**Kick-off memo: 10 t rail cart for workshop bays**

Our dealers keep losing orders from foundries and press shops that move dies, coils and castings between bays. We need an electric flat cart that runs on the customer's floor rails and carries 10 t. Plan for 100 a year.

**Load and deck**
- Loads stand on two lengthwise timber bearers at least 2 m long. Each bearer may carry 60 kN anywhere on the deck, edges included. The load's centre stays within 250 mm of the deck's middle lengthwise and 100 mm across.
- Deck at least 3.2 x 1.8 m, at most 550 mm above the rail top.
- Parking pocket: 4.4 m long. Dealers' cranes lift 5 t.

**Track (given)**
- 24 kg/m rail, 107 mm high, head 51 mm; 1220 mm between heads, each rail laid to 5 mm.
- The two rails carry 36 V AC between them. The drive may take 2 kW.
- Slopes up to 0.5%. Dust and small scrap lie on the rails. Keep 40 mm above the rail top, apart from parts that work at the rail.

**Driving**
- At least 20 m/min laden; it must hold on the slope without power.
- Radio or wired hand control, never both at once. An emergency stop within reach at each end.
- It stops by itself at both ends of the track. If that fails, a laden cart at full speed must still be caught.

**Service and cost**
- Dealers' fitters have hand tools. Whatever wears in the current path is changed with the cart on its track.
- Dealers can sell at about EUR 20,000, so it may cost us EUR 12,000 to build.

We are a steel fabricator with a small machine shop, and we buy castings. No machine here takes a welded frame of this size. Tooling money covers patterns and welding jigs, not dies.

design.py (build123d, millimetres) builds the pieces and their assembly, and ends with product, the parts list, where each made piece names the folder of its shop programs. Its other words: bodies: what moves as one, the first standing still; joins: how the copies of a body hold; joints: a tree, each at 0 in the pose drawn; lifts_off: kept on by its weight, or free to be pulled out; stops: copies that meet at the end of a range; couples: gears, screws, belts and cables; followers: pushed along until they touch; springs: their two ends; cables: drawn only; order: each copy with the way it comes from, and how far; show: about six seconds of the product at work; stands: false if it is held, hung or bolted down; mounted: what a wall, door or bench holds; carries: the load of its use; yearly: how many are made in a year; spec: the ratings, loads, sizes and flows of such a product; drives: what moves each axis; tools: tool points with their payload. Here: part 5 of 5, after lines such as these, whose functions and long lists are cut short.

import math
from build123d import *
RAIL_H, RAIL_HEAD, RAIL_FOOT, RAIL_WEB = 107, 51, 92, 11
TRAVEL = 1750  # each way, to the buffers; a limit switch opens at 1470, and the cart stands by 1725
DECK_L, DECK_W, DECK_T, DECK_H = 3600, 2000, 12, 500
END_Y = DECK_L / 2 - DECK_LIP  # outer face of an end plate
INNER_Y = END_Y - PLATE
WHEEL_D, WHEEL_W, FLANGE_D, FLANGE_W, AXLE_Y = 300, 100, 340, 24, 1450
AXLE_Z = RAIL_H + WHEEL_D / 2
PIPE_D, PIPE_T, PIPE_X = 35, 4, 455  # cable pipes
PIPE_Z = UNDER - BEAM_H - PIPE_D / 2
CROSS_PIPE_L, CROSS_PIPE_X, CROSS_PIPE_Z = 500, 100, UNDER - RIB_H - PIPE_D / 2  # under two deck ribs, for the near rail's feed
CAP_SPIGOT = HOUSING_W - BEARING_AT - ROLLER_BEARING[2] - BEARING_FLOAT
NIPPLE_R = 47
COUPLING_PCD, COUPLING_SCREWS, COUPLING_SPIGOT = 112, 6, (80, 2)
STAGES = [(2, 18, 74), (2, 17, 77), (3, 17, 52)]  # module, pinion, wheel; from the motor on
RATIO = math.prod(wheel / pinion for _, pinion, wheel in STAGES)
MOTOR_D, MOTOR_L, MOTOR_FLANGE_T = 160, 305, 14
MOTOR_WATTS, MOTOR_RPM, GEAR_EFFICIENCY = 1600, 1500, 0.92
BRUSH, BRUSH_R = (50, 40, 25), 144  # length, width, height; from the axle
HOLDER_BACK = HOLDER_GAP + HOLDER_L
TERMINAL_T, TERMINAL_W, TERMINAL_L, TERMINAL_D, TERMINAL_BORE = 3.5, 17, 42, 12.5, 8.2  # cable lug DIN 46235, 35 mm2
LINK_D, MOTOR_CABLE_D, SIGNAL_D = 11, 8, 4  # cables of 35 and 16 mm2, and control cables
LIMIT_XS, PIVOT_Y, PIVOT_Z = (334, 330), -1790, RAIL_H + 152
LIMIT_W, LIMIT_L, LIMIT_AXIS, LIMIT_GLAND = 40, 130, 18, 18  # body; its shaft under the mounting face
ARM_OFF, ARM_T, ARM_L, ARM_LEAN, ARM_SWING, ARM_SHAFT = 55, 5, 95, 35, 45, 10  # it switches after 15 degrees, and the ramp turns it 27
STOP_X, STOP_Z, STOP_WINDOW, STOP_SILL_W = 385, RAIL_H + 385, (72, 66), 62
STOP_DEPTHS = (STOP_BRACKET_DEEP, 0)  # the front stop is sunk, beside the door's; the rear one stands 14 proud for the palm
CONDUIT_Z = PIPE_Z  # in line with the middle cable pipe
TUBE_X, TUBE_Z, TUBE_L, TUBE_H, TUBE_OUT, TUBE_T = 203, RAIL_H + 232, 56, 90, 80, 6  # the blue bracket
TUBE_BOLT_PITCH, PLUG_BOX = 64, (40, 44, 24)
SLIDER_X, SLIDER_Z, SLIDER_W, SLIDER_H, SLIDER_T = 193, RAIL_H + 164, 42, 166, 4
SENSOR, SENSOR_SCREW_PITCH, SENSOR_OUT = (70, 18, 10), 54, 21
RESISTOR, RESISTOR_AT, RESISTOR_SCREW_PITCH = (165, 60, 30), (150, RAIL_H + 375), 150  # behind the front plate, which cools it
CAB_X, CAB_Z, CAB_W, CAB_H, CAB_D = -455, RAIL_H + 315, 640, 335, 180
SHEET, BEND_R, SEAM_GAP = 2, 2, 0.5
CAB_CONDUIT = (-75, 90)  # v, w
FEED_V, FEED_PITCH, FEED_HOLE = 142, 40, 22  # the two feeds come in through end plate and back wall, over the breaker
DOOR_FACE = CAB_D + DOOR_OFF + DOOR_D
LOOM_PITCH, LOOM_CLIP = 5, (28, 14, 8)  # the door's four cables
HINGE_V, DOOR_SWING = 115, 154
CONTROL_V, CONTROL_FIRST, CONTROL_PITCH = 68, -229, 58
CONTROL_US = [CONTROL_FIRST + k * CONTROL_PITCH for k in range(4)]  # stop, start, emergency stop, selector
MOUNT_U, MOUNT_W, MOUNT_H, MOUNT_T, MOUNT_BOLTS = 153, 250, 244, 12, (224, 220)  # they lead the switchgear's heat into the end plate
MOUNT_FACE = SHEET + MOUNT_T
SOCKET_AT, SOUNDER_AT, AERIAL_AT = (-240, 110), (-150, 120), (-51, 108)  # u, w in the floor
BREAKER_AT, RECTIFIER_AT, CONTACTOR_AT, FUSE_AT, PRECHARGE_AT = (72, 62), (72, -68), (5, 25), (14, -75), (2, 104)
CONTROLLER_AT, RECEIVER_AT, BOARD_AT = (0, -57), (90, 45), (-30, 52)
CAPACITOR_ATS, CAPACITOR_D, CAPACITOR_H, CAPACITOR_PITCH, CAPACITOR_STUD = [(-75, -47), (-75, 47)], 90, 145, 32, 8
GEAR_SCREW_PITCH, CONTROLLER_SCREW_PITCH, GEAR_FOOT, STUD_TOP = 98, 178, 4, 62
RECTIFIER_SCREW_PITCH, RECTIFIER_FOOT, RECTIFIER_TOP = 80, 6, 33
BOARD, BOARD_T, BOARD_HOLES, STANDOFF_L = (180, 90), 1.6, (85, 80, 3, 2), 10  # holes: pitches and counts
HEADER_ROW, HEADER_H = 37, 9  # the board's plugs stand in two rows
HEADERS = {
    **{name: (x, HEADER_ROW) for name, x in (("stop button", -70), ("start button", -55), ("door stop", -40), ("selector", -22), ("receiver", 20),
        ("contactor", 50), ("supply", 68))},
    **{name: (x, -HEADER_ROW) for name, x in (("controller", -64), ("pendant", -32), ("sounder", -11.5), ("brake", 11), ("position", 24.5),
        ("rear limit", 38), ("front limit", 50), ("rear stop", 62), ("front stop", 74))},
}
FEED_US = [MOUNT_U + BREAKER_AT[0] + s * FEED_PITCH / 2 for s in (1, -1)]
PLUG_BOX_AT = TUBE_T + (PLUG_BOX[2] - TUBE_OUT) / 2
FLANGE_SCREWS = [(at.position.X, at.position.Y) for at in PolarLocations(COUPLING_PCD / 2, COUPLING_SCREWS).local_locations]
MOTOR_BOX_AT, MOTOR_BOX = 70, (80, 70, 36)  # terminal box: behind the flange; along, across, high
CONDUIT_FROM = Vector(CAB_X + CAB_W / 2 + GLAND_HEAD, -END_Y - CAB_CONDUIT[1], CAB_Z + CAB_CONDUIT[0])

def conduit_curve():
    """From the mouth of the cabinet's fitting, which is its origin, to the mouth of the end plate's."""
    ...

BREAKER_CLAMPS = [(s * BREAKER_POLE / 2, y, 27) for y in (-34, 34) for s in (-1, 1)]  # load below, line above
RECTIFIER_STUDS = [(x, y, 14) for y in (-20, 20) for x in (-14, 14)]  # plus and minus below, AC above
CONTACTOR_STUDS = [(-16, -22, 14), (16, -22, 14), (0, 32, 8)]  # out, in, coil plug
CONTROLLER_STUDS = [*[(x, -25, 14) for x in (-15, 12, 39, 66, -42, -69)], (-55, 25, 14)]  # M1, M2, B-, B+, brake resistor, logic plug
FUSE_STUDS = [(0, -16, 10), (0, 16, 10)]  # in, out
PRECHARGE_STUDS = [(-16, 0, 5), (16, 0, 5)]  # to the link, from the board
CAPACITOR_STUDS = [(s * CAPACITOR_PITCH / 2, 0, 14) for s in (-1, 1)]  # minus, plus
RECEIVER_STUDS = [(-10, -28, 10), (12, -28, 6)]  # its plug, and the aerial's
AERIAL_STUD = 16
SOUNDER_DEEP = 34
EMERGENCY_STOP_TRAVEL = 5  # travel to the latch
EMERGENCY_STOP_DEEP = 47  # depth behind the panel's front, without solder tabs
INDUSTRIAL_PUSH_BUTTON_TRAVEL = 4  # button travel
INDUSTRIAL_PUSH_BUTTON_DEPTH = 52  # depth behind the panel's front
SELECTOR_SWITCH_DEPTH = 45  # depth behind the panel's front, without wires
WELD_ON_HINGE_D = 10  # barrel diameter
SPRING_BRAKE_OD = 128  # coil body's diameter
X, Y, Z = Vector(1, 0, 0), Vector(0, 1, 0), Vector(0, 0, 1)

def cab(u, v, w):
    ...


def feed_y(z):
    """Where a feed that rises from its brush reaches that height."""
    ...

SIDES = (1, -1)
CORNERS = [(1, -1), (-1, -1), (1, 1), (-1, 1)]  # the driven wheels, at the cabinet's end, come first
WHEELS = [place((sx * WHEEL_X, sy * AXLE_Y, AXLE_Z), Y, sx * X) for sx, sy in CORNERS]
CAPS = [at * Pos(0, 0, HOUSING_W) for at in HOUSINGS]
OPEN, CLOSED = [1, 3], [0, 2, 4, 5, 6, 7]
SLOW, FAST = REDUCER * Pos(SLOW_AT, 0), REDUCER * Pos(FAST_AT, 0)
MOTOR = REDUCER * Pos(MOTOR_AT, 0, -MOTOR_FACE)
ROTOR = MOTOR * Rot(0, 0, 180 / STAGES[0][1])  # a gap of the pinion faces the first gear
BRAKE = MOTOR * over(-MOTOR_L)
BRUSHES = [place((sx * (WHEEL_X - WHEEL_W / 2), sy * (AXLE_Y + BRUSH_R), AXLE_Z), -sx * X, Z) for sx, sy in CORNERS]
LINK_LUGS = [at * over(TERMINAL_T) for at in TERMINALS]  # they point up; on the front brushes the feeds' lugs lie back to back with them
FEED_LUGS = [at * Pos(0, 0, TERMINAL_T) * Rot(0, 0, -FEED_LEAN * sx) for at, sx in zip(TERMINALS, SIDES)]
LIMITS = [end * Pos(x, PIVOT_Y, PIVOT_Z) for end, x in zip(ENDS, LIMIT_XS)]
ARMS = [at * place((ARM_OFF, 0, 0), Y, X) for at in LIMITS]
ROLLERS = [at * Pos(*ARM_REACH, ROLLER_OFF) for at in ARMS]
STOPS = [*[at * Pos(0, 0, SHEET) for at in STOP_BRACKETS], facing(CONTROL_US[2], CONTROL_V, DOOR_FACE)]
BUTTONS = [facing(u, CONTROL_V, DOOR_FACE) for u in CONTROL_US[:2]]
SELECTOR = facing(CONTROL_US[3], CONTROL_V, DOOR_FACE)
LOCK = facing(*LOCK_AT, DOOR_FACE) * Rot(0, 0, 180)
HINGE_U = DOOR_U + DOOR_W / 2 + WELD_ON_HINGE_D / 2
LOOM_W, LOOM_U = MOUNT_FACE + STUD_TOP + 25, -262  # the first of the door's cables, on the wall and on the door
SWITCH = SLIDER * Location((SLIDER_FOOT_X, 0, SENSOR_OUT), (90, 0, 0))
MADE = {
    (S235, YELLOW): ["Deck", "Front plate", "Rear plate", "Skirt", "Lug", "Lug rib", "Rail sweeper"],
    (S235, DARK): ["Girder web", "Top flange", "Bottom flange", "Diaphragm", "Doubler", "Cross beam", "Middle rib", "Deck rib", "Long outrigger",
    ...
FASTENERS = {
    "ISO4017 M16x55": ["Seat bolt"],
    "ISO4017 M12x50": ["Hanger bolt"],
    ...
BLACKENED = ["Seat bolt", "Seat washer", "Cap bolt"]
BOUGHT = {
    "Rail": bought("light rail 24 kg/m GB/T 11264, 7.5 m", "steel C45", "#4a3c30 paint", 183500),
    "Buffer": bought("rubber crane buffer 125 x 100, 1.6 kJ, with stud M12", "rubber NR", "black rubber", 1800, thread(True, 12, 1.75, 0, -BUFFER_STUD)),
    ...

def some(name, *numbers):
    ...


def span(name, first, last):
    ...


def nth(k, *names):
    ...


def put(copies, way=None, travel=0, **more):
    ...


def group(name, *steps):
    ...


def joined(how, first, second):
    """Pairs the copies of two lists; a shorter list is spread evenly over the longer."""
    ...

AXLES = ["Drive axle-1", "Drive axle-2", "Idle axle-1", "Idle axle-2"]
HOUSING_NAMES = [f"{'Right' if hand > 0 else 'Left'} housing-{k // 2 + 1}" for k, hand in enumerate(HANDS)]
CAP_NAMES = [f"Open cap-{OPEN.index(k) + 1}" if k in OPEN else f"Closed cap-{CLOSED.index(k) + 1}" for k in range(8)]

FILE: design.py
HUB_NAMES = [*some("Coupling hub", 1, 2), "Flex hub-1", *some("Rigid hub", 1, 2), "Flex hub-2"]
HUB_SEALS = {f"{kind} hub-{k}": [f"{kind} seal-{k}"] for kind in ("Coupling", "Flex") for k in (1, 2)}
PIPE_NAMES = [*span("Main pipe", 1, 2), *span("Stub pipe", 1, 5), "Cross pipe-1"]
END_PLATES = ["Front plate-1", "Rear plate-1"]
INNER_WEBS, OUTER_WEBS = some("Girder web", 1, 2), some("Girder web", 3, 4)
SEAT_WEBS = some("Girder web", 3, 1, 4, 2) * 2
ANCHORED = [c for name in ("Rail", "Trip ramp", "Buffer foot") for c in some(name, 1, 2)]
TRACK = [*ANCHORED, *span("Buffer post", 1, 2), *span("Buffer gusset", 1, 4), *span("Buffer", 1, 2)]
LIMIT_BODIES = [("roller arm", "roller"), ("rear roller arm", "rear roller")]
STOP_PARTS = ["Emergency stop body", "Emergency stop head"]
STOP_NAMES = ["front stop", "rear stop", "door stop"]


def wheel_set(k):
    """What turns with wheel k."""
    return [AXLES[k - 1], *nth(k, "Wheel", "Insulating key", "Axle spacer", "End disc", "Axle washer", "Axle bolt"),
        *[c for name in ("Insulating bush", "Thrust washer", "Wheel bearing inner ring") for c in some(name, 2 * k - 1, 2 * k)]]


BODIES = {
    "track": TRACK,
    "driven wheels": [*wheel_set(1), *wheel_set(2), *nth(1, "Floating shaft", "Output shaft", "Output gear", "Output key", "Output spacer"),
        *[c for name in ("Output bearing inner ring", "Seal sleeve", "Coupling seal", "Flex seal", "Flex sleeve") for c in some(name, 1, 2)],
        *HUB_NAMES, "Coupling sleeve-1", *span("Coupling key", 1, 6), *span("Coupling screw", 1, 6), *span("Flange screw", 1, 12)],
    "near idle wheel": wheel_set(3),
    "far idle wheel": wheel_set(4),
    "slow layshaft": [*nth(1, "Slow shaft", "Second gear", "Slow key", "Circlip"), *some("Slow bearing inner ring", 1, 2)],
    "fast layshaft": [*nth(1, "Fast shaft", "First gear", "Fast key", "Fast spacer"), *some("Fast bearing inner ring", 1, 2)],
    "rotor": nth(1, "Motor rotor", "Motor pinion", "Motor key", "Pinion circlip", "Brake disc", "Brake key", "Brake circlip"),
    **{f"brush {k}": [f"Carbon brush-{k}"] for k in range(1, 5)},
    **{body: [f"{name}-{k}"] for k, bodies in enumerate(LIMIT_BODIES, 1) for body, name in zip(bodies, ("Roller arm", "Limit roller"))},
    "left door": ["Loom clip-2", *nth(1, "Left door", "Door lip", "Door peg", "Door gasket", "Selector head", "Selector nut", "Selector contacts"),
        *some("Hinge socket", 1, 2), *nth(3, "Emergency stop body", "Emergency stop nut", "Emergency stop contacts"),
        *[c for k in (1, 2) for c in nth(k, "Button barrel", "Button nut", "Button contacts")]],
    "right door": [*nth(2, "Door gasket", "Door peg"), *nth(1, "Right door", "Lock barrel", "Lock nut"), *some("Hinge socket", 3, 4)],
    "lock": [*nth(1, "Lock plug", "Key ring"), *some("Lock key", 1, 2)],
    "selector": ["Selector handle-1"],
    "stop button": ["Stop button-1"],
    "start button": ["Start button-1"],
    **{name: [f"Emergency stop head-{k}"] for k, name in enumerate(STOP_NAMES, 1)},
}

JOINS = [
    # MAG fillet welds
    *joined("weld", "Deck-1", [*span("Girder web", 1, 4), *span("Top flange", 1, 2), *span("Doubler", 1, 4), *span("Cross beam", 1, 6),
        *span("Middle rib", 1, 3), *span("Deck rib", 1, 18), *span("Long outrigger", 1, 4),
        *span("Short outrigger", 1, 8), *span("Skirt", 1, 2), *span("Hanger", 1, 2), *END_PLATES]),
    *joined("weld", INNER_WEBS, span("Diaphragm", 1, 12)), *joined("weld", INNER_WEBS, span("Top flange", 1, 2)),
    *joined("weld", INNER_WEBS + OUTER_WEBS, span("Bottom flange", 1, 2) * 2),
    *joined("weld", OUTER_WEBS * 2, span("Doubler", 1, 4)), *joined("weld", OUTER_WEBS * 2, span("Long outrigger", 1, 4)),
    *joined("weld", span("Doubler", 1, 4) * 2, span("Short outrigger", 1, 8)),
    *joined("weld", span("Skirt", 1, 2) * 6, span("Long outrigger", 1, 4) + span("Short outrigger", 1, 8)),
    *joined("weld", INNER_WEBS, span("Cross beam", 1, 6) * 2), *joined("weld", span("Cross beam", 1, 6), span("Deck rib", 1, 18)),
    *joined("weld", span("Cross beam", 1, 2), span("Middle rib", 1, 3) * 2),
    *joined("weld", [*span("Cross beam", 3, 6), *END_PLATES], span("Deck rib", 1, 18)),
    *joined("weld", END_PLATES, (span("Girder web", 1, 4) + span("Skirt", 1, 2)) * 2), *joined("weld", some("Deck rib", 15, 9), span("Hanger", 1, 2)),
    *joined("weld", SEAT_WEBS, span("Top seat", 1, 8)), *joined("weld", SEAT_WEBS, span("Back seat", 1, 8)),
    *joined("weld", span("Top seat", 1, 8), span("Back seat", 1, 8)),
    *joined("weld", END_PLATES, span("Brush shelf", 1, 4)), *joined("weld", END_PLATES, span("Roller shelf", 1, 2)),
    *joined("weld", END_PLATES[::-1], span("Rail sweeper", 1, 4)),
    *joined("weld", END_PLATES, span("Lug", 1, 6)), *joined("weld", span("Lug", 1, 6), span("Lug rib", 1, 24)),
    *joined("weld", END_PLATES, span("Lug rib", 1, 24)),
    *joined("weld", span("Main pipe", 1, 2), span("Cross beam", 1, 4) * 2), *joined("weld", some("Cross beam", 5, 5, 5, 6, 6), span("Stub pipe", 1, 5)),
    *joined("weld", "Cross pipe-1", some("Deck rib", 14, 15)),
    *joined("weld", span("Buffer foot", 1, 2), span("Buffer post", 1, 2)), *joined("weld", span("Buffer foot", 1, 2), span("Buffer gusset", 1, 4)),
    *joined("weld", span("Buffer post", 1, 2), span("Buffer gusset", 1, 4)),
    # TIG welds
    *joined("weld", "Cabinet front-1", ["Cabinet-1", "Mullion bar-1", *span("Hinge pin", 1, 4)]),
    *joined("weld", ["Left door-1", "Right door-1"], span("Hinge socket", 1, 4)), *joined("weld", "Left door-1", "Door lip-1"),
    *joined("weld", ["Left door-1", "Right door-1"], span("Door peg", 1, 2)), *joined("weld", "Stop bracket-1", "Stop sill-1"),
    # fits
    *joined("press", AXLES, span("Insulating bush", 1, 8)), *joined("press", span("Wheel", 1, 4), span("Insulating bush", 1, 8)),
    *joined("press", AXLES, span("Wheel bearing inner ring", 1, 8)),
    *joined("press", HOUSING_NAMES, span("Housing seal", 1, 8)), *joined("press", HOUSING_NAMES[::2], span("Housing dowel", 1, 4)),
    *joined("press", span("Hanger", 1, 2), span("Hanger dowel", 1, 2)), *joined("press", "Conduit fitting-2", "Conduit collar-1"),
    *joined("press", span("Open cap", 1, 2), span("Cap seal", 1, 2)),
    *joined("press", ["Gear cover-1", "Gear case-1"], span("Output seal", 1, 2)), *joined("press", "Gear case-1", span("Case dowel", 1, 2)),
    *joined("press", "Output shaft-1", ["Output gear-1", *span("Output bearing inner ring", 1, 2), *span("Seal sleeve", 1, 2)]),
    *joined("press", "Slow shaft-1", ["Second gear-1", *span("Slow bearing inner ring", 1, 2)]),
    *joined("press", "Fast shaft-1", ["First gear-1", *span("Fast bearing inner ring", 1, 2)]),
    *joined("press", "Motor rotor-1", ["Motor pinion-1", "Brake disc-1"]),
    *joined("press", ["Drive axle-1", "Output shaft-1", "Output shaft-1", "Floating shaft-1", "Floating shaft-1", "Drive axle-2"], HUB_NAMES),
    *joined("press", PIPE_NAMES, span("Pipe bush", 1, 16)),
    *joined("press", "Pendant socket insert-1", nth(1, "Pendant socket shell", "Pendant socket pins")),
    *joined("press", "Selector head-1", "Selector contacts-1"),  # the block clips on
    *joined("press", "Conduit-1", span("Conduit fitting", 1, 2)),  # a toothed ring in the fitting grips it
    # catches and adhesive backs
    *joined("snap", "Sensor bracket-1", "Sensor bush-1"),
    *joined("snap", "Slow shaft-1", "Circlip-1"), *joined("snap", "Motor rotor-1", nth(1, "Pinion circlip", "Brake circlip")),
    *joined("snap", "Breaker rail-1", "Circuit breaker-1"),
    *joined("linked", "Key ring-1", span("Lock key", 1, 2)),
    *joined("glue", ["Left door-1", "Right door-1"], span("Door gasket", 1, 2)),
    *joined("glue", ["Cabinet-1", "Left door-1"], span("Loom clip", 1, 2)),
]


def frame_steps():
    """Welded upside down on the deck, from the middle outward."""
    steps = [put("Deck-1"), put(INNER_WEBS, -Z, 450), put(span("Top flange", 1, 2), -Z, 450), put(span("Diaphragm", 1, 12), -Z, 450),
        put(span("Bottom flange", 1, 2), -Z, 100),
        put("Girder web-3", X, 400), put("Girder web-4", -X, 400), put(some("Doubler", 1, 3), X, 400), put(some("Doubler", 2, 4), -X, 400),
        put(span("Middle rib", 1, 3), -Z, 450)]
    for k in range(6):
        steps += [put(f"Cross beam-{k + 1}", -Z, 450), put(span("Deck rib", 3 * k + 1, 3 * k + 3), Y if k % 2 else -Y, 1600)]
    return [*steps, put(span("Long outrigger", 1, 4) + span("Short outrigger", 1, 8), -Z, 450), put("Skirt-1", X, 100), put("Skirt-2", -X, 100),
        put(PIPE_NAMES, -Z, 260), put("Front plate-1", -Y, 60), put("Rear plate-1", Y, 60),
        put([*span("Brush shelf", 1, 4), *span("Roller shelf", 1, 2), *span("Rail sweeper", 1, 4)], -Z, 260),
        put(span("Lug", 1, 3), -Y, 40), put(span("Lug", 4, 6), Y, 40), put(span("Lug rib", 1, 12), -Y, 130), put(span("Lug rib", 13, 24), Y, 130),
        # seats and hangers come last, pinned to one jig that sets gauge and wheelbase and then guides the magnetic drill
        put(span("Hanger", 1, 2), -Z, 450), put(span("Top seat", 1, 8), -Z, 300), put(span("Back seat", 1, 8), -Z, 260)]


def hub_steps(k, way):
    hub = HUB_NAMES[k - 1]
    return [put([hub, *HUB_SEALS.get(hub, [])], way, 70), put(f"Coupling screw-{k}", Z if k % 2 else -Z, 15)]


def wheel_unit(k):
    """The outer housing's dowel holds the gauge; the inner housing is bolted where its bearing leads it."""
    out = CORNERS[k - 1][0] * X
    groups = [group(f"housing {j}", put(HOUSING_NAMES[j - 1]), put(f"Housing seal-{j}", way, 70), *more)
        for j, way, more in ((2 * k - 1, out, [put(f"Housing dowel-{k}", Z, 30)]), (2 * k, -out, []))]
    steps = [put(AXLES[k - 1]), put(f"Thrust washer-{2 * k - 1}", out, 190), put(f"Insulating bush-{2 * k - 1}", out, 180),
        put(f"Insulating key-{k}", Y, 50), put(f"Wheel-{k}", out, 170), put(f"Insulating bush-{2 * k}", out, 120),
        put(f"Thrust washer-{2 * k}", out, 70), put(f"Axle spacer-{k}", out, 60)]
    for j, way in ((2 * k - 1, out), (2 * k, -out)):
        steps += [put(f"@housing {j}", way, 150), put(nth(j, "Wheel bearing inner ring", "Wheel bearing outer ring"), way, 130)]
        if j % 2:
            steps += [put(f"End disc-{k}", way, 30), put(f"Axle washer-{k}", way, 10), put(f"Axle bolt-{k}", way, 50)]
        if j - 1 in OPEN:
            groups.append(group(f"open cap {k}", put(CAP_NAMES[j - 1]), put(f"Cap seal-{k}", out, 40)))
        steps += [put(f"@open cap {k}" if j - 1 in OPEN else CAP_NAMES[j - 1], way, 100), put(span("Cap bolt", 6 * j - 5, 6 * j), way, 40)]
        if j - 1 in CLOSED:
            steps.append(put(f"Grease nipple-{CLOSED.index(j - 1) + 1}", way, 20))
    if k < 3:
        steps += [put(f"Coupling key-{k}", Y, 30), *hub_steps(5 * k - 4, -out), put("Coupling sleeve-1" if k == 1 else "Flex sleeve-2", -out, 40)]
    return [*groups, group(f"wheel unit {k}", *steps)]


def bearings(shaft):
    """Each is pressed on by its inner ring; the outer rings slide into case and cover."""
    return [put(nth(k, f"{shaft} bearing inner ring", f"{shaft} bearing outer ring"), way, 110) for k, way in ((1, X), (2, -X))]


def control(parts, front, nut, contacts, way):
    return [put(nth(front, *parts) if isinstance(front, int) else front, way, 40), put(nut, -way, 30), put(contacts, -way, 30)]


DRIVE_GROUPS = [
    group("fast shaft", put("Fast shaft-1"), put("Fast key-1", Y, 20), put("First gear-1", -X, 50), put("Fast spacer-1", -X, 30), *bearings("Fast")),
    group("slow shaft", put("Slow shaft-1"), put("Slow key-1", Y, 25), put("Second gear-1", -X, 90), put("Circlip-1", -X, 55), *bearings("Slow")),
    group("output shaft", put("Output shaft-1"), put("Output key-1", Y, 25), put("Output gear-1", X, 160), put("Output spacer-1", X, 110),
        *bearings("Output"), put("Seal sleeve-1", X, 90), put("Seal sleeve-2", -X, 90)),
    group("gear train", put("@slow shaft"), put("@fast shaft", Y, 120), put("@output shaft", -Y, 120)),  # meshed on the bench, and lowered as one
    group("cover", put("Gear cover-1"), put(span("Plug ring", 1, 3), X, 10), put([*span("Oil plug", 1, 2), "Breather plug-1"], X, 40)),
    group("motor", put(nth(1, "Motor stator", "Motor rotor")), put(nth(1, "Motor key", "Brake key"), Plane(ROTOR).x_dir, 100),
        put("Motor pinion-1", X, 35), put("Pinion circlip-1", X, 10), put(nth(1, "Brake body", "Brake plate", "Brake disc"), -X, 40),
        put("Brake circlip-1", -X, 35), put(span("Brake screw", 1, 3), -X, 80)),
    group("drive", put("Gear case-1"), put(span("Case dowel", 1, 2), X, 20), put("@gear train", X, 240),
        put("@cover", X, 170), put(span("Case screw", 1, 10), X, 120), put("Output seal-1", X, 80), put("Output seal-2", -X, 80),
        put("@motor", -X, 70), put(span("Motor screw", 1, 4), -X, 40),
        put(span("Coupling key", 3, 4), Y, 20), *hub_steps(2, X), *hub_steps(3, -X), put("Flex sleeve-1", -X, 40)),
    group("floating shaft", put("Floating shaft-1"), put(span("Coupling key", 5, 6), Y, 20), *hub_steps(4, X), *hub_steps(5, -X)),
]
FITTING_GROUPS = [
    *[group(f"collector {k}", put(f"Brush insulator-{k}"), put(f"Brush holder-{k}", -Z, 20), put(some("Holder screw", 2 * k - 1, 2 * k), -Z, 50))
        for k in range(1, 5)],
    *[group(f"end stop {k}", *panel, *control(STOP_PARTS, k, f"Emergency stop nut-{k}", f"Emergency stop contacts-{k}", way))
        for k, panel, way in ((1, [put("Stop bracket-1"), put("Stop sill-1", -Y, 30)], -Y), (2, [put("Stop plate-1")], Y))],

    group("sensor", put("Sensor bracket-1"), put("Sensor bush-1", -Z, 15), put("Plug box-1", path=[-10 * Y, 60 * X]), put("Sensor slider-1", -Y, 20),
        put(span("Slider washer", 1, 2), -Y, 10), put(span("Slider bolt", 1, 2), -Y, 25),
        put("Position switch-1", -Z, 20), put(span("Switch screw", 1, 2), -Z, 25)),
    group("cabinet front", put("Cabinet front-1"), put("Mullion bar-1", Y, 20),
        *[put(nth(k, "Hinge pin", "Hinge ring"), -Y, 20) for k in range(1, 5)]),
    group("cabinet", put("Cabinet-1"), put("@cabinet front", -Y, 40), put("Loom clip-1", path=[70 * X, -120 * Y]), put("Aerial-1", -Z, 30),
        put("Aerial nut-1", path=[50 * Z, -120 * Y]),
        put(nth(1, "Pendant socket shell", "Pendant socket insert", "Pendant socket pins"), path=[55 * Z, -120 * Y]),
        put("Pendant socket nut-1", -Z, 20), put("Bridging plug-1", -Z, 25),
        put("Sounder-1", -Z, 50), put("Sounder nut-1", path=[50 * Z, -120 * Y]), put("Conduit fitting-1", X, 40),
        put("Fitting nut-1", path=[-65 * X, -140 * Y])),
    group("power plate", put("Power plate-1"),
        put([*nth(1, "Breaker rail", "Rectifier", "Contactor", "Supply fuse", "Precharge resistor"), *span("Link capacitor", 1, 2)], -Y, 20),
        put([*span("Rail screw", 1, 2), *span("Rectifier screw", 1, 2), *span("Switchgear screw", 1, 10)], -Y, 170),
        put("Circuit breaker-1", -Y, 20)),
    group("control plate", put("Control plate-1"), put(span("Standoff", 1, 6), -Y, 20), put("Interlock board-1", -Y, 20),
        put(span("Board screw", 1, 6), -Y, 20),
        put(nth(1, "Motor controller", "Radio receiver"), -Y, 20), put(span("Switchgear screw", 11, 14), -Y, 120)),
    group("left door", put("Left door-1"), put(nth(1, "Door lip", "Door peg"), Y, 20), put(span("Hinge socket", 1, 2), -X, 20),
        put(["Door gasket-1", "Loom clip-2"], Y, 30), *control(STOP_PARTS, 3, "Emergency stop nut-3", "Emergency stop contacts-3", -Y),
        *control((), ["Button barrel-1", "Stop button-1"], "Button nut-1", "Button contacts-1", -Y),
        *control((), ["Button barrel-2", "Start button-1"], "Button nut-2", "Button contacts-2", -Y),
        *control(("Selector head", "Selector handle"), 1, "Selector nut-1", "Selector contacts-1", -Y)),
    group("right door", put("Right door-1"), put("Door peg-2", Y, 20), put(span("Hinge socket", 3, 4), X, 20), put("Door gasket-2", Y, 30), put("Lock barrel-1", -Y, 25),
        put("Lock nut-1", Y, 25), put("Lock plug-1", Y, 30), put("Lock key-1", -Y, 25), put("Lock key-2", -Y, 25),
        put("Key ring-1", in_place="threaded")),
]


def brush_steps(k):
    """A worn brush is changed the same way, with the cart on its track."""
    way = -CORNERS[k - 1][0] * X
    return [put(f"Carbon brush-{k}", way, 100), put(f"Brush spring-{k}", way, 50), put(f"Holder cap-{k}", way, 20),
        put(some("Holder cap screw", 2 * k - 1, 2 * k), way, 25), *[put(f"Cable lug-{j}", way, 35) for j in (k, k + 4) if j < 7],
        put(f"Terminal washer-{k}", way, 25), put(f"Terminal nut-{k}", way, 25)]


SLEEVE_BACK = COUPLING_SPIGOT[1] + 1  # how far a flanged sleeve slides back to let the floating shaft in
DOOR_PINS = [cab(s * HINGE_U, 0, CAB_D + WELD_ON_HINGE_D / 2) for s in (-1, 1)]
CART_STEPS = [
    put("@frame"), *[put(some("Pipe bush", *range(first, 15, 2)), path=[15 * way, -250 * Z]) for first, way in ((1, Y), (2, -Y))],
    put("Pipe bush-15", path=[15 * X, -250 * Z]), put("Pipe bush-16", path=[-15 * X, -250 * Z]), put(span("Feed gland", 1, 2), path=[20 * Y, -400 * Z]),
    put("@end stop 1", path=[160 * Y, -360 * Z]), put(span("Bracket screw", 1, 2), path=[160 * Y, -360 * Z]), put("@end stop 2", path=[-150 * Y, -360 * Z]),
    put(span("Bracket screw", 3, 4), -Y, 130), put("Brake resistor-1", -Z, 300), put(span("Resistor screw", 1, 2), Y, 20),
    put("@sensor", -Y, 120), put(span("Sensor bracket washer", 1, 2), Y, 10), put(span("Sensor bracket bolt", 1, 2), Y, 40),
    put("Conduit fitting-2", -Y, 130), put("Fitting nut-2", path=[20 * Y, -260 * Z]), put("Conduit collar-1", -Y, 130),
    put(span("Top shim", 1, 8), -Z, 300), put(span("Back shim", 1, 8), -Z, 300), *[put(f"@wheel unit {k}", -Z, 300) for k in range(1, 5)],
    put(span("Seat washer", 1, 8), -Z, 200), put(span("Seat bolt", 1, 8), -Z, 250),
    put(span("Seat washer", 9, 12), Y, 20), put(span("Seat bolt", 9, 12), Y, 65), put(span("Seat washer", 13, 16), -Y, 20),
    put(span("Seat bolt", 13, 16), -Y, 65),
    put(span("Hanger dowel", 1, 2), -X, 30), put(span("Hanger shim", 1, 2), -X, 30), put("@drive", path=[-40 * X, -300 * Z]),
    *[put(f"{name}-{k}", path=[-back * X, side * Y, -300 * Z]) for name in ("Hanger washer", "Hanger bolt")
        for k, back, side in ((1, 130, -40), (2, 130, 40), (3, 120, -65), (4, 120, 105))],
    put("@floating shaft", -Z, 200, aside={c: SLEEVE_BACK * way for k, way in ((1, X), (2, -X)) for c in nth(k, "Flex sleeve", "Flex seal")}),
    *[put([f"Flange screw-{k}" for k, (y, _) in enumerate(FLANGE_SCREWS, first) if y * side > 0], path=[35 * way, 20 * side * Y, -250 * Z])
        for first, way in ((1, -X), (7, X)) for side in SIDES],
    *[put(f"Angled nipple-{k}", path=[-14 * s * X, -80 * Y, -300 * Z]) for k, s in enumerate(SIDES, 1)],
    *[put(f"@collector {k}", -Z, 200) for k in range(1, 5)], put(span("Insulator washer", 1, 8), -Z, 180),
    put(span("Insulator screw", 1, 8), -Z, 180), *[step for k in range(1, 5) for step in brush_steps(k)],
    *[put(nth(k, "Limit switch", "Roller arm", "Limit roller"), -Z, 200) for k in (1, 2)], put(span("Limit screw", 1, 8), -Z, 200),
    put(span("Sweeper blade", 1, 2), Y, 40), put(span("Blade washer", 1, 4), Y, 20), put(span("Blade bolt", 1, 4), Y, 45),
    put(span("Sweeper blade", 3, 4), -Y, 40), put(span("Blade washer", 5, 8), -Y, 20), put(span("Blade bolt", 5, 8), -Y, 45),
    put("Buffer-3", -Y, 50), put("Buffer-4", Y, 50),
    put("@cabinet", -Y, 130), put("@power plate", -Y, 200), put("@control plate", -Y, 200), put(span("Cabinet washer", 1, 8), -Y, 220),
    put(span("Cabinet bolt", 1, 8), -Y, 220), put(span("Feed bush", 1, 2), path=[-120 * Y, -50 * Z, -120 * Y]),
    put("Conduit-1", in_place="threaded"),  # the hose is bent into its two fittings
    # both doors are hung open, the right one with its key turned
    *[put(f"@{door} door", turn={"at": at, "axis": axis, "angle": 90}, path=[16 * Z, -100 * Y])
        for door, at, axis in zip(("left", "right"), DOOR_PINS, (-Z, Z))],
]
ORDER = [group("frame", *frame_steps()), *[g for k in range(1, 5) for g in wheel_unit(k)], *DRIVE_GROUPS, *FITTING_GROUPS, group("cart", *CART_STEPS),
    put(ANCHORED), put(span("Buffer post", 1, 2), Z, 50), put(span("Buffer gusset", 1, 4), Z, 450), put("Buffer-1", Y, 50), put("Buffer-2", -Y, 50),
    put("@cart", Z, 200)]


def copies_in(steps):
    return [c for step in steps for c in (copies_in(step["steps"]) if "group" in step else step["put"]) if c[0] != "@"]


BODIES["cart"] = [c for c in copies_in(ORDER) if not any(c in others for others in BODIES.values())]


def hinge(name, moves, at, axis, on="cart", **more):
    return {"name": name, "type": "hinge", "on": on, "moves": moves, "at": at, "axis": axis, **more}


def push(name, at, on, travel, holds_by="hand"):
    return {"name": name, "type": "slide", "on": on, "moves": name, "at": at.position, "axis": -Plane(at).z_dir, "range": [0, travel],
        "holds_by": holds_by}


SPEED = MOTOR_RPM / RATIO * math.pi * WHEEL_D / 60  # 414 mm/s, 24.8 m/min
PULL = MOTOR_WATTS * GEAR_EFFICIENCY / (SPEED / 1000)  # 3.56 kN at the treads

# Supply: 36 V AC from the trackside transformer of 5 kVA, between the two rails; 42 A rolling laden, about 80 A at the controller's intake limit.
#   near rail > wheels 1 and 3 > their brushes > circuit breaker, 100 A curve C; far rail > wheels 2 and 4 > their brushes > circuit breaker
#   from the brushes to the controller all cables are 35 mm2, XLPE for 90 C, which bears 145 A enclosed at 40 C
# DC link, 49 V idle and never under 38: bridge rectifier > contactor > capacitors, 136 mF, 41 A of ripple a can at most, and motor controller
#   precharge: rectifier > fuse > the board's relay, closed while the stop chain is whole > 4.7 ohm > link;
#     the link has 45 V after 6 s, and the contactor then closes on under 200 A
#   motor: 36 V, 55 A, in 16 mm2; the controller ramps at 0.4 m/s2, which the empty cart's wheels grip, and holds the motor to 110 A
#     and its own intake to 1.7 kW, so that the cart takes no more than 2 kW from the rails; the peak pull is there up to 15 V on the motor
#   brake resistor, 1.5 ohm: the controller's chopper, from 56 V; a laden stop gives it 1 kJ
# 24 V DC, 3 A: fuse beside the rectifier's stud > step-down converter on the interlock board
#   stop chain, in either mode: front, rear and door emergency stops > the pendant's, or the bridging plug in its socket > stop button
#     > the receiver's stop relay, which also opens when the link is lost, and which the selector bridges for the pendant
#     > start button and the contactor's mirror contact, so that a welded contactor bars the start > latching relay
#     > controller enable, brake supply and contactor coil, which the controller switches on only once its link has all but stopped rising
#   selector: at radio it powers the receiver and the board's changeover relay; at pendant the receiver is dead
#   directions: the selected control's keys > the limit switch of that end > controller; speed: its 0 to 10 V > changeover relay > controller
#   position switch > controller's full-speed input: on a floor mark, or with a dead sensor, the cart only creeps
#   brake, 1.3 A, and sounder: the board's transistor, on from the controller's brake output until the motor stands, and off with the stop chain
# The frame carries no current, and at this voltage needs no earth.
# In the cabinet, cables end in crimped lugs on the studs, in the breaker's clamps and in keyed plugs on the board; these aren't drawn
CABLE_BEND = 3.3  # in diameters
POWER_LANE, SIGNAL_LANE, CORNER_LANE, PIPE_LANE = 4.3, 10.8, 8.7, 5  # off the middle of the conduit, and of a pipe
BEHIND_PLATE = 60 - INNER_Y
LUG_REACH, LUG_DROP = 7, 2  # where a cable leaves its stud
DIVE_U, FLOOR_V, TOP_V = CAB_W / 2 - 62, -144, 104  # cables cross to the control plate under and over the capacitors


def run(d, *corners, body="cart"):
    """Points and headings along straights with rounded corners."""
    corners = [Vector(corner) for corner in corners]
    ways = [(b - a).normalized() for a, b in zip(corners, corners[1:])]
    points = [[body, corners[0], ways[0]]]
    for corner, before, after in zip(corners[1:], ways, ways[1:]):
        back = CABLE_BEND * d * math.tan(math.radians(before.get_angle(after)) / 2)
        points += [[body, corner - before * back, before], [body, corner + after * back, after]]
    return [*points, [body, corners[-1], ways[-1]]]


def cable(d, colour, *corners):
    return {"d": d, "finish": f"{colour} rubber", "through": run(d, *corners)}


def into_cabinet(d, colour, lane, outside, inside):
    """A cable from under the deck through the conduit, in which it lies at lane (across, up)."""
    across, up = lane
    curve, hose = conduit_curve(), []
    for k in range(6, -1, -1):
        way = curve % (k / 6)
        side = way.cross(Z).normalized()
        hose.append(["cart", CONDUIT_FROM + curve @ (k / 6) + side * across + side.cross(way) * up, -way])
    entry, mouth = (across, -INNER_Y, CONDUIT_Z + up), cab(CAB_W / 2 - SHEET, CAB_CONDUIT[0] + up, CAB_CONDUIT[1] + across)
    return {"d": d, "finish": f"{colour} rubber", "through": run(d, *outside, entry) + hose + run(d, mouth, *[cab(*at) for at in inside])}


def from_lug(at):
    return (at * Pos(TERMINAL_L, 0, TERMINAL_D / 2)).position


def from_brush(k):
    """From the lug on brush k up to the line of the pipes."""
    sx, sy = CORNERS[k - 1]
    return [from_lug(LINK_LUGS[k - 1]), (sx * (PIPE_X + PIPE_LANE), sy * (AXLE_Y + BRUSH_R), PIPE_Z)]


def from_limit(k, reach):
    """Out of limit switch k's gland."""
    return [(LIMITS[k - 1] * Pos(0, LIMIT_L - LIMIT_W / 2 + LIMIT_GLAND + y)).position for y in (0, reach)]


def stud(plate, at, studs, k, top=STUD_TOP):
    """u, v and w of a terminal in the cabinet."""
    return plate * MOUNT_U + at[0] + studs[k][0], at[1] + studs[k][1], MOUNT_FACE + top


def cable_lug(at, way):
    """Where a cable lug leaves a stud, upward or downward."""
    return at[0], at[1] + LUG_REACH * way, at[2] - LUG_DROP


def feed(colour, lug, z, u, clamp):
    """From a front brush, across under the deck ribs at the height z, and through its gland into the breaker."""
    x, y = CAB_X + u, feed_y(z)
    return cable(LINK_D, colour, from_lug(lug), (from_lug(lug).X, y, z), (x, y, z), (x, y, CAB_Z + FEED_V), cab(u, FEED_V, clamp[2]), cab(*clamp))


def header(name, w, off=0):
    """The last two corners of a cable that drops from the level w into its plug on the board."""
    u, v = BOARD_AT[0] - MOUNT_U + HEADERS[name][0] + off, BOARD_AT[1] + HEADERS[name][1]
    return [(u, v, w), (u, v, MOUNT_FACE + STANDOFF_L + BOARD_T + HEADER_H)]


def in_cabinet(d, colour, *corners):
    return cable(d, colour, *[cab(*at) for at in corners])


def off_stud(at, w):
    return [at, (*at[:2], w)]


def signal(k, name, lane, outside):
    """Through the conduit, under the capacitors and into its plug on the board."""
    v, w, u = CAB_CONDUIT[0] + 10 - 5 * k, LOOM_W + 16, DIVE_U + (14 if lane[1] < 0 else -9)
    drop = header(name, w)
    return into_cabinet(SIGNAL_D, "grey", lane, outside, [(u, CAB_CONDUIT[0] + lane[1], CAB_CONDUIT[1] + lane[0]),
        (u, v - 50, w), (0, v - 50, w), (-70, v, w), (drop[0][0], v, w), *drop])


def to_controller(d, lane, outside, at):
    """Through the conduit, and along the cabinet's floor to a stud of the controller."""
    across, up = lane
    corners = [(DIVE_U - up, CAB_CONDUIT[0] + up), (DIVE_U - up, FLOOR_V + up), (at[0], FLOOR_V + up)]
    return into_cabinet(d, "black", lane, outside, [(u, v, CAB_CONDUIT[1] + across) for u, v in corners] + [cable_lug(at, -1)])


def over_capacitors(d, colour, start, w, name, off=0):
    """From the power plate along the cabinet's top, at the level w, into a plug on the board."""
    drop = header(name, w, off)
    return in_cabinet(d, colour, *start, (drop[0][0] + 30, TOP_V, w), *drop)


def sideways(at, way):
    """Where a cable lug leaves a stud, to the right or the left."""
    return at[0] + LUG_REACH * way, at[1], at[2] - LUG_DROP


def door_cable(k, name, depth, off):
    """From the board to a control on the left door; between its two clips hangs a loop of 290, of which the open door takes 160."""
    u, w, on_door, low = CONTROL_US[k] + off, LOOM_W + k * LOOM_PITCH, LOOM_U + k * LOOM_PITCH, -70
    wall, face, behind = SHEET + (LOOM_CLIP[2] - CAB_W) / 2, DOOR_FACE - SHEET - LOOM_CLIP[2] / 2, DOOR_FACE - depth - 18
    drop, lane, v = header(name, w)[::-1], 25 - k * LOOM_PITCH, CONTROL_V - 14
    fixed = [*drop, (wall, drop[0][1], w), (wall, low, w)]
    moving = [(on_door, low, face), (on_door, lane, face), (u, lane, face), (u, lane, behind), (u, v, behind), (u, v, DOOR_FACE - depth + 2)]
    points = run(SIGNAL_D, *[cab(*at) for at in fixed]) + run(SIGNAL_D, *[cab(*at) for at in moving], body="left door")
    return {"d": SIGNAL_D, "finish": "grey rubber", "through": points}


BREAKER = [stud(1, BREAKER_AT, BREAKER_CLAMPS, k, BREAKER_CLAMPS[k][2]) for k in range(4)]
RECTIFIER = [stud(1, RECTIFIER_AT, RECTIFIER_STUDS, k, RECTIFIER_TOP) for k in range(4)]
CONTACTOR, CONTROLLER = [stud(1, CONTACTOR_AT, CONTACTOR_STUDS, k) for k in range(3)], [stud(-1, CONTROLLER_AT, CONTROLLER_STUDS, k)
    for k in range(7)]
FUSE = [stud(1, FUSE_AT, FUSE_STUDS, k, RECTIFIER_TOP) for k in range(2)]
PRECHARGE = [stud(1, PRECHARGE_AT, PRECHARGE_STUDS, k, RECTIFIER_TOP) for k in range(2)]
BANK_MINUS, BANK_PLUS = ([stud(1, at, CAPACITOR_STUDS, k, CAPACITOR_H + CAPACITOR_STUD) for at in CAPACITOR_ATS] for k in range(2))
BANK_W, STUD_W, RECTIFIER_W = (at[2] - LUG_DROP for at in (BANK_PLUS[0], CONTACTOR[0], RECTIFIER[0]))  # the levels of their lugs
MOTOR_TERMINALS = (MOTOR * Pos(MOTOR_D / 2 + MOTOR_BOX[2] / 2, 0, -MOTOR_BOX_AT - MOTOR_BOX[0] / 2)).position
BRAKE_LEADS = (BRAKE * Pos(0, 2 - SPRING_BRAKE_OD / 2, 35)).position
FRONT_STOP_Y, REAR_STOP_Y = (s * (INNER_Y - deep - EMERGENCY_STOP_DEEP) for s, deep in zip((-1, 1), STOP_DEPTHS))
PLUG_BOX_Y = -END_Y - TUBE_OUT / 2 - PLUG_BOX_AT
CABLES = [
    # each brush's own lead, as long as a new brush needs it, simplified; the brushes of a side are linked, and the front one feeds the cabinet
    *[{"d": 5, "finish": "copper", "through": [[body, (at * Pos(x, 0)).position, Plane(at).x_dir]
        for body, x in ((f"brush {k}", BRUSH[0]), ("cart", HOLDER_BACK))]} for k, at in enumerate(BRUSHES, 1)],
    *[cable(LINK_D, colour, *from_brush(k), *from_brush(k + 2)[::-1]) for k, colour in ((1, "brown"), (2, "blue"))],
    feed("brown", FEED_LUGS[0], CROSS_PIPE_Z, FEED_US[0], BREAKER[3]), feed("blue", FEED_LUGS[1], PIPE_Z - 22, FEED_US[1], BREAKER[2]),
    *[in_cabinet(LINK_D, colour, clamp, cable_lug(at, 1)) for colour, clamp, at in zip(("blue", "brown"), BREAKER, RECTIFIER[2:])],
    # the DC link: capacitors and controller each have their own leads from the contactor and from the rectifier's minus
    in_cabinet(LINK_D, "red", (RECTIFIER[0][0] - 5, RECTIFIER[0][1] + 5, RECTIFIER_W), (CONTACTOR[1][0], -45, STUD_W), cable_lug(CONTACTOR[1], -1)),
    in_cabinet(LINK_D, "red", *off_stud(CONTACTOR[0], BANK_W), sideways(BANK_PLUS[1], 1)),
    in_cabinet(LINK_D, "black", *off_stud(RECTIFIER[1], BANK_W), (BANK_PLUS[0][0] - 10, RECTIFIER[1][1], BANK_W), cable_lug(BANK_MINUS[0], -1)),
    *[in_cabinet(LINK_D, colour, cable_lug(low, 1), cable_lug(high, -1)) for colour, (low, high) in (("red", BANK_PLUS), ("black", BANK_MINUS))],
    in_cabinet(LINK_D, "red", cable_lug(CONTACTOR[0], -1), (CONTACTOR[0][0], -108, STUD_W), (0, -108, STUD_W), (-40, CONTROLLER[3][1], STUD_W),
        sideways(CONTROLLER[3], 1)),
    in_cabinet(LINK_D, "black", cable_lug(RECTIFIER[1], -1), *[(u, -132, RECTIFIER_W) for u in (RECTIFIER[1][0], -40)],
        (CONTROLLER[2][0], -132, STUD_W), cable_lug(CONTROLLER[2], -1)),
    in_cabinet(5, "red", sideways(RECTIFIER[0], -1), sideways(FUSE[0], 0.7)),  # 6 mm2
    in_cabinet(2.5, "orange", *off_stud(PRECHARGE[0], STUD_W), cable_lug(CONTACTOR[0], 1)),
    # motor, brake resistor and brake
    *[to_controller(MOTOR_CABLE_D, (s * POWER_LANE, -POWER_LANE), [MOTOR_TERMINALS + s * 12 * Z,
        *[(s * POWER_LANE, MOTOR_TERMINALS.Y, z) for z in (AXLE_Z + s * 12, PIPE_Z - POWER_LANE)]], at) for s, at in zip(SIDES, CONTROLLER)],
    *[to_controller(SIGNAL_D, (s * CORNER_LANE, CORNER_LANE), [(RESISTOR_AT[0] + s * 10, 15 - INNER_Y, RESISTOR_AT[1] - RESISTOR[1] / 2),
        *[(x, 35 - INNER_Y - s * 3, PIPE_Z + CORNER_LANE) for x in (RESISTOR_AT[0] + s * 10, s * CORNER_LANE)]], at)
        for s, at in zip(SIDES, CONTROLLER[4:])],
    signal(5, "brake", (0, -SIGNAL_LANE), [BRAKE_LEADS, (BRAKE_LEADS.X, BRAKE_LEADS.Y, PIPE_Z - SIGNAL_LANE),
        (0, BRAKE_LEADS.Y, PIPE_Z - SIGNAL_LANE)]),
    # cables of the emergency stops, the limit switches and the position switch
    signal(0, "front stop", (0, SIGNAL_LANE), [(STOP_X, FRONT_STOP_Y, STOP_Z - 14), (STOP_X, FRONT_STOP_Y + 25, STOP_Z - 14),
        (STOP_X, FRONT_STOP_Y + 25, PIPE_Z + SIGNAL_LANE), (0, FRONT_STOP_Y + 25, PIPE_Z + SIGNAL_LANE)]),
    signal(1, "rear stop", (-SIGNAL_LANE, 0), [(-STOP_X, REAR_STOP_Y, STOP_Z - 14), (-STOP_X, REAR_STOP_Y - 25, STOP_Z - 14),
        *[(PIPE_LANE - PIPE_X, y, PIPE_Z + PIPE_LANE) for y in (REAR_STOP_Y - 25, BEHIND_PLATE + 15)], (-SIGNAL_LANE, BEHIND_PLATE + 15, PIPE_Z)]),
    signal(2, "front limit", (CORNER_LANE, -CORNER_LANE), [*from_limit(1, 15),
        *[(x, from_limit(1, 15)[1].Y, PIPE_Z - CORNER_LANE) for x in (LIMIT_XS[0], CORNER_LANE)]]),
    signal(3, "rear limit", (-CORNER_LANE, -CORNER_LANE), [*from_limit(2, 15), (-LIMIT_XS[1], from_limit(2, 15)[1].Y, PIPE_Z - PIPE_LANE),
        *[(PIPE_LANE - PIPE_X, y, PIPE_Z - PIPE_LANE) for y in (from_limit(2, 15)[1].Y, BEHIND_PLATE + 22)],
        (-CORNER_LANE, BEHIND_PLATE + 22, PIPE_Z - CORNER_LANE)]),
    signal(4, "position", (SIGNAL_LANE, 0), [(TUBE_X, -END_Y, TUBE_Z), (TUBE_X, BEHIND_PLATE - 15, TUBE_Z),
        (SIGNAL_LANE, BEHIND_PLATE - 15, PIPE_Z)]),
    cable(SIGNAL_D, "black", (TUBE_X, SWITCH.position.Y + SENSOR[1] / 2, SLIDER_Z - SENSOR[2] / 2), (TUBE_X, PLUG_BOX_Y, SLIDER_Z - SENSOR[2] / 2),
        (TUBE_X, PLUG_BOX_Y, TUBE_Z - PLUG_BOX[1] / 2)),
    # the board's other plugs
    over_capacitors(2.5, "red", [*off_stud(FUSE[1], LOOM_W), (FUSE[1][0], TOP_V, LOOM_W)], LOOM_W, "supply", -4),
    over_capacitors(2.5, "black", [cable_lug(BANK_MINUS[1], 1), *[(BANK_MINUS[1][0], TOP_V, w) for w in (BANK_W, LOOM_W + 8)]], LOOM_W + 8, "supply"),
    over_capacitors(2.5, "orange", off_stud(PRECHARGE[1], LOOM_W - 4), LOOM_W - 4, "supply", 4),
    over_capacitors(SIGNAL_D, "grey", [*off_stud(CONTACTOR[2], LOOM_W + 4), (CONTACTOR[2][0], TOP_V, LOOM_W + 4)], LOOM_W + 4, "contactor"),
    in_cabinet(5, "grey", *off_stud(stud(-1, RECEIVER_AT, RECEIVER_STUDS, 0), LOOM_W), *header("receiver", LOOM_W)),
    in_cabinet(3, "black", *off_stud(stud(-1, RECEIVER_AT, RECEIVER_STUDS, 1), AERIAL_AT[1]), (AERIAL_AT[0], AERIAL_STUD - CAB_H / 2, AERIAL_AT[1])),
    in_cabinet(5, "grey", *off_stud(CONTROLLER[6], LOOM_W), *header("controller", LOOM_W)),
    *[in_cabinet(d, "grey", (u, deep - CAB_H / 2, w), (u, -100, w), (header(name, w)[0][0], -60, w), *header(name, w))
        for d, name, (u, w), deep in ((5, "pendant", SOCKET_AT, 14), (SIGNAL_D, "sounder", SOUNDER_AT, SOUNDER_DEEP))],
    door_cable(0, "stop button", INDUSTRIAL_PUSH_BUTTON_DEPTH, 10), door_cable(1, "start button", INDUSTRIAL_PUSH_BUTTON_DEPTH, -10),
    door_cable(2, "door stop", EMERGENCY_STOP_DEEP, 0), door_cable(3, "selector", SELECTOR_SWITCH_DEPTH, -10),
]

product = {
    "name": "Rail-guided transfer cart, 10 t",
    "yearly": 100,
    "pieces": {
        **{name: {"folder": name.lower().replace(" ", "_"), "material": material, "finish": finish} for (material, finish), names in MADE.items()
            for name in names},
        **{name: {"bought": size, **({"finish": "blackened steel"} if name in BLACKENED else {})} for size, names in FASTENERS.items()
            for name in names},
        **BOUGHT,
    },
    "bodies": BODIES,
    "joins": JOINS,
    "joints": [
        {"name": "travel", "type": "slide", "on": "track", "moves": "cart", "at": [0, 0, RAIL_H], "axis": Y, "range": [-TRAVEL, TRAVEL],
            "lifts_off": True},
        hinge("driven wheels", "driven wheels", WHEELS[0].position, X),
        hinge("near idle wheel", "near idle wheel", WHEELS[2].position, X),
        hinge("far idle wheel", "far idle wheel", WHEELS[3].position, X),
        hinge("slow layshaft", "slow layshaft", SLOW.position, X),
        hinge("fast layshaft", "fast layshaft", FAST.position, X),
        hinge("rotor", "rotor", MOTOR.position, X),
        # new brushes; each follows its wheel a further 15 as it wears
        *[{"name": f"brush {k}", "type": "slide", "on": "cart", "moves": f"brush {k}", "at": at.position, "axis": sx * X, "range": [-5, 0]}
            for k, (at, (sx, _)) in enumerate(zip(BRUSHES, CORNERS), 1)],
        # a spring in each limit switch turns its lever back
        *[hinge(name, name, at.position, -Plane(at).z_dir, range=[0, ARM_SWING]) for (name, _), at in zip(LIMIT_BODIES, ARMS)],
        *[hinge(name, name, at.position, X, on=on) for (on, name), at in zip(LIMIT_BODIES, ROLLERS)],
        hinge("lock", "lock", LOCK.position, -Y, on="right door", range=[0, 90], holds_by=nth(1, "Lock plug", "Lock barrel")),
        hinge("right door", "right door", DOOR_PINS[1], Z, range=[0, DOOR_SWING], after={"lock": 90}, lifts_off=True,
            holds_by=nth(1, "Lock plug", "Cabinet front")),
        hinge("left door", "left door", DOOR_PINS[0], -Z, range=[0, DOOR_SWING],
            after={"lock": 90, "right door": 90}, lifts_off=True, holds_by=nth(1, "Door lip", "Right door")),
        hinge("selector", "selector", SELECTOR.position, -Y, on="left door", range=[-90, 0], holds_by=nth(1, "Selector handle", "Selector head")),
        *[push(name, at, "left door", INDUSTRIAL_PUSH_BUTTON_TRAVEL) for name, at in zip(("stop button", "start button"), BUTTONS)],
        # the emergency stops latch; the twist that frees them is left inside the unit
        *[push(name, at, on, EMERGENCY_STOP_TRAVEL, nth(k, *STOP_PARTS))
            for k, (name, at, on) in enumerate(zip(STOP_NAMES, STOPS, ("cart", "cart", "left door")), 1)],
    ],
    "stops": [{"joint": "travel", "at": s * TRAVEL, "between": [f"Buffer-{k + 2}", f"Buffer-{k}"]} for k, s in zip((1, 2), (-1, 1))],
    "couples": [
        *[{"follows": name, "drive": "travel", "friction": True, "between": pair} for name, pair in (
            ("driven wheels", ["Wheel-1", "Rail-1"]), ("near idle wheel", ["Wheel-3", "Rail-1"]), ("far idle wheel", ["Wheel-4", "Rail-2"]))],
        {"follows": "slow layshaft", "drive": "driven wheels", "ratio": -STAGES[2][2] / STAGES[2][1], "between": ["Slow shaft-1", "Output gear-1"]},
        {"follows": "fast layshaft", "drive": "slow layshaft", "ratio": -STAGES[1][2] / STAGES[1][1], "between": ["Fast shaft-1", "Second gear-1"]},
        {"follows": "rotor", "drive": "fast layshaft", "ratio": -STAGES[0][2] / STAGES[0][1], "between": ["Motor pinion-1", "First gear-1"]},
    ],
    "followers": [
        *[{"joint": f"brush {k}", "between": nth(k, "Carbon brush", "Wheel"), "toward": 1} for k in range(1, 5)],
        *[{"joint": name, "between": nth(k, "Limit roller", "Trip ramp"), "toward": -1} for k, (name, _) in enumerate(LIMIT_BODIES, 1)],
    ],
    "springs": [
        {"copy": f"Brush spring-{k}", "from": [f"brush {k}", (at * Pos(BRUSH[0], 0)).position], "to": ["cart", (at * Pos(HOLDER_BACK, 0)).position]}
        for k, at in enumerate(BRUSHES, 1)
    ],
    "drives": [{"joint": "travel", "by": ["Motor stator-1", "Motor rotor-1"], "rated": round(PULL), "peak": round(2 * PULL), "speed": round(SPEED),
        "brake": True}],
    "tools": [{"on": "Deck-1", "at": [0, 0, RAIL_H + DECK_H], "payload_kg": 10000}],
    "carries": [{"on": ["Deck-1"], "newtons": 98100}],
    "cables": CABLES,
    "order": ORDER,
    "show": [
        {"move": {"start button": INDUSTRIAL_PUSH_BUTTON_TRAVEL}, "seconds": 0.2}, {"move": {"start button": 0}, "seconds": 0.2},
        {"move": {"travel": 200}, "seconds": 1.4}, {"move": {"travel": -1600}, "seconds": 5.4},
    ],
    "stands": False,
    "mounted": ANCHORED,  # the rails on insulating pads and floor clips, the ramps and the buffers' stands on floor anchors
    "spec": {
        "grams": 4200000 + 2 * BOUGHT["Rail"]["grams"],
        "volts": 36,
        "watts": 2000,
        "flows": [{"of": "grease", "bar": 0.2, "in": (CAPS[0] * Pos(0, NIPPLE_R, 7)).position,
            "out": (CAPS[0] * Pos(0, NIPPLE_R, -CAP_SPIGOT)).position, "bore": 2}],
    },
}
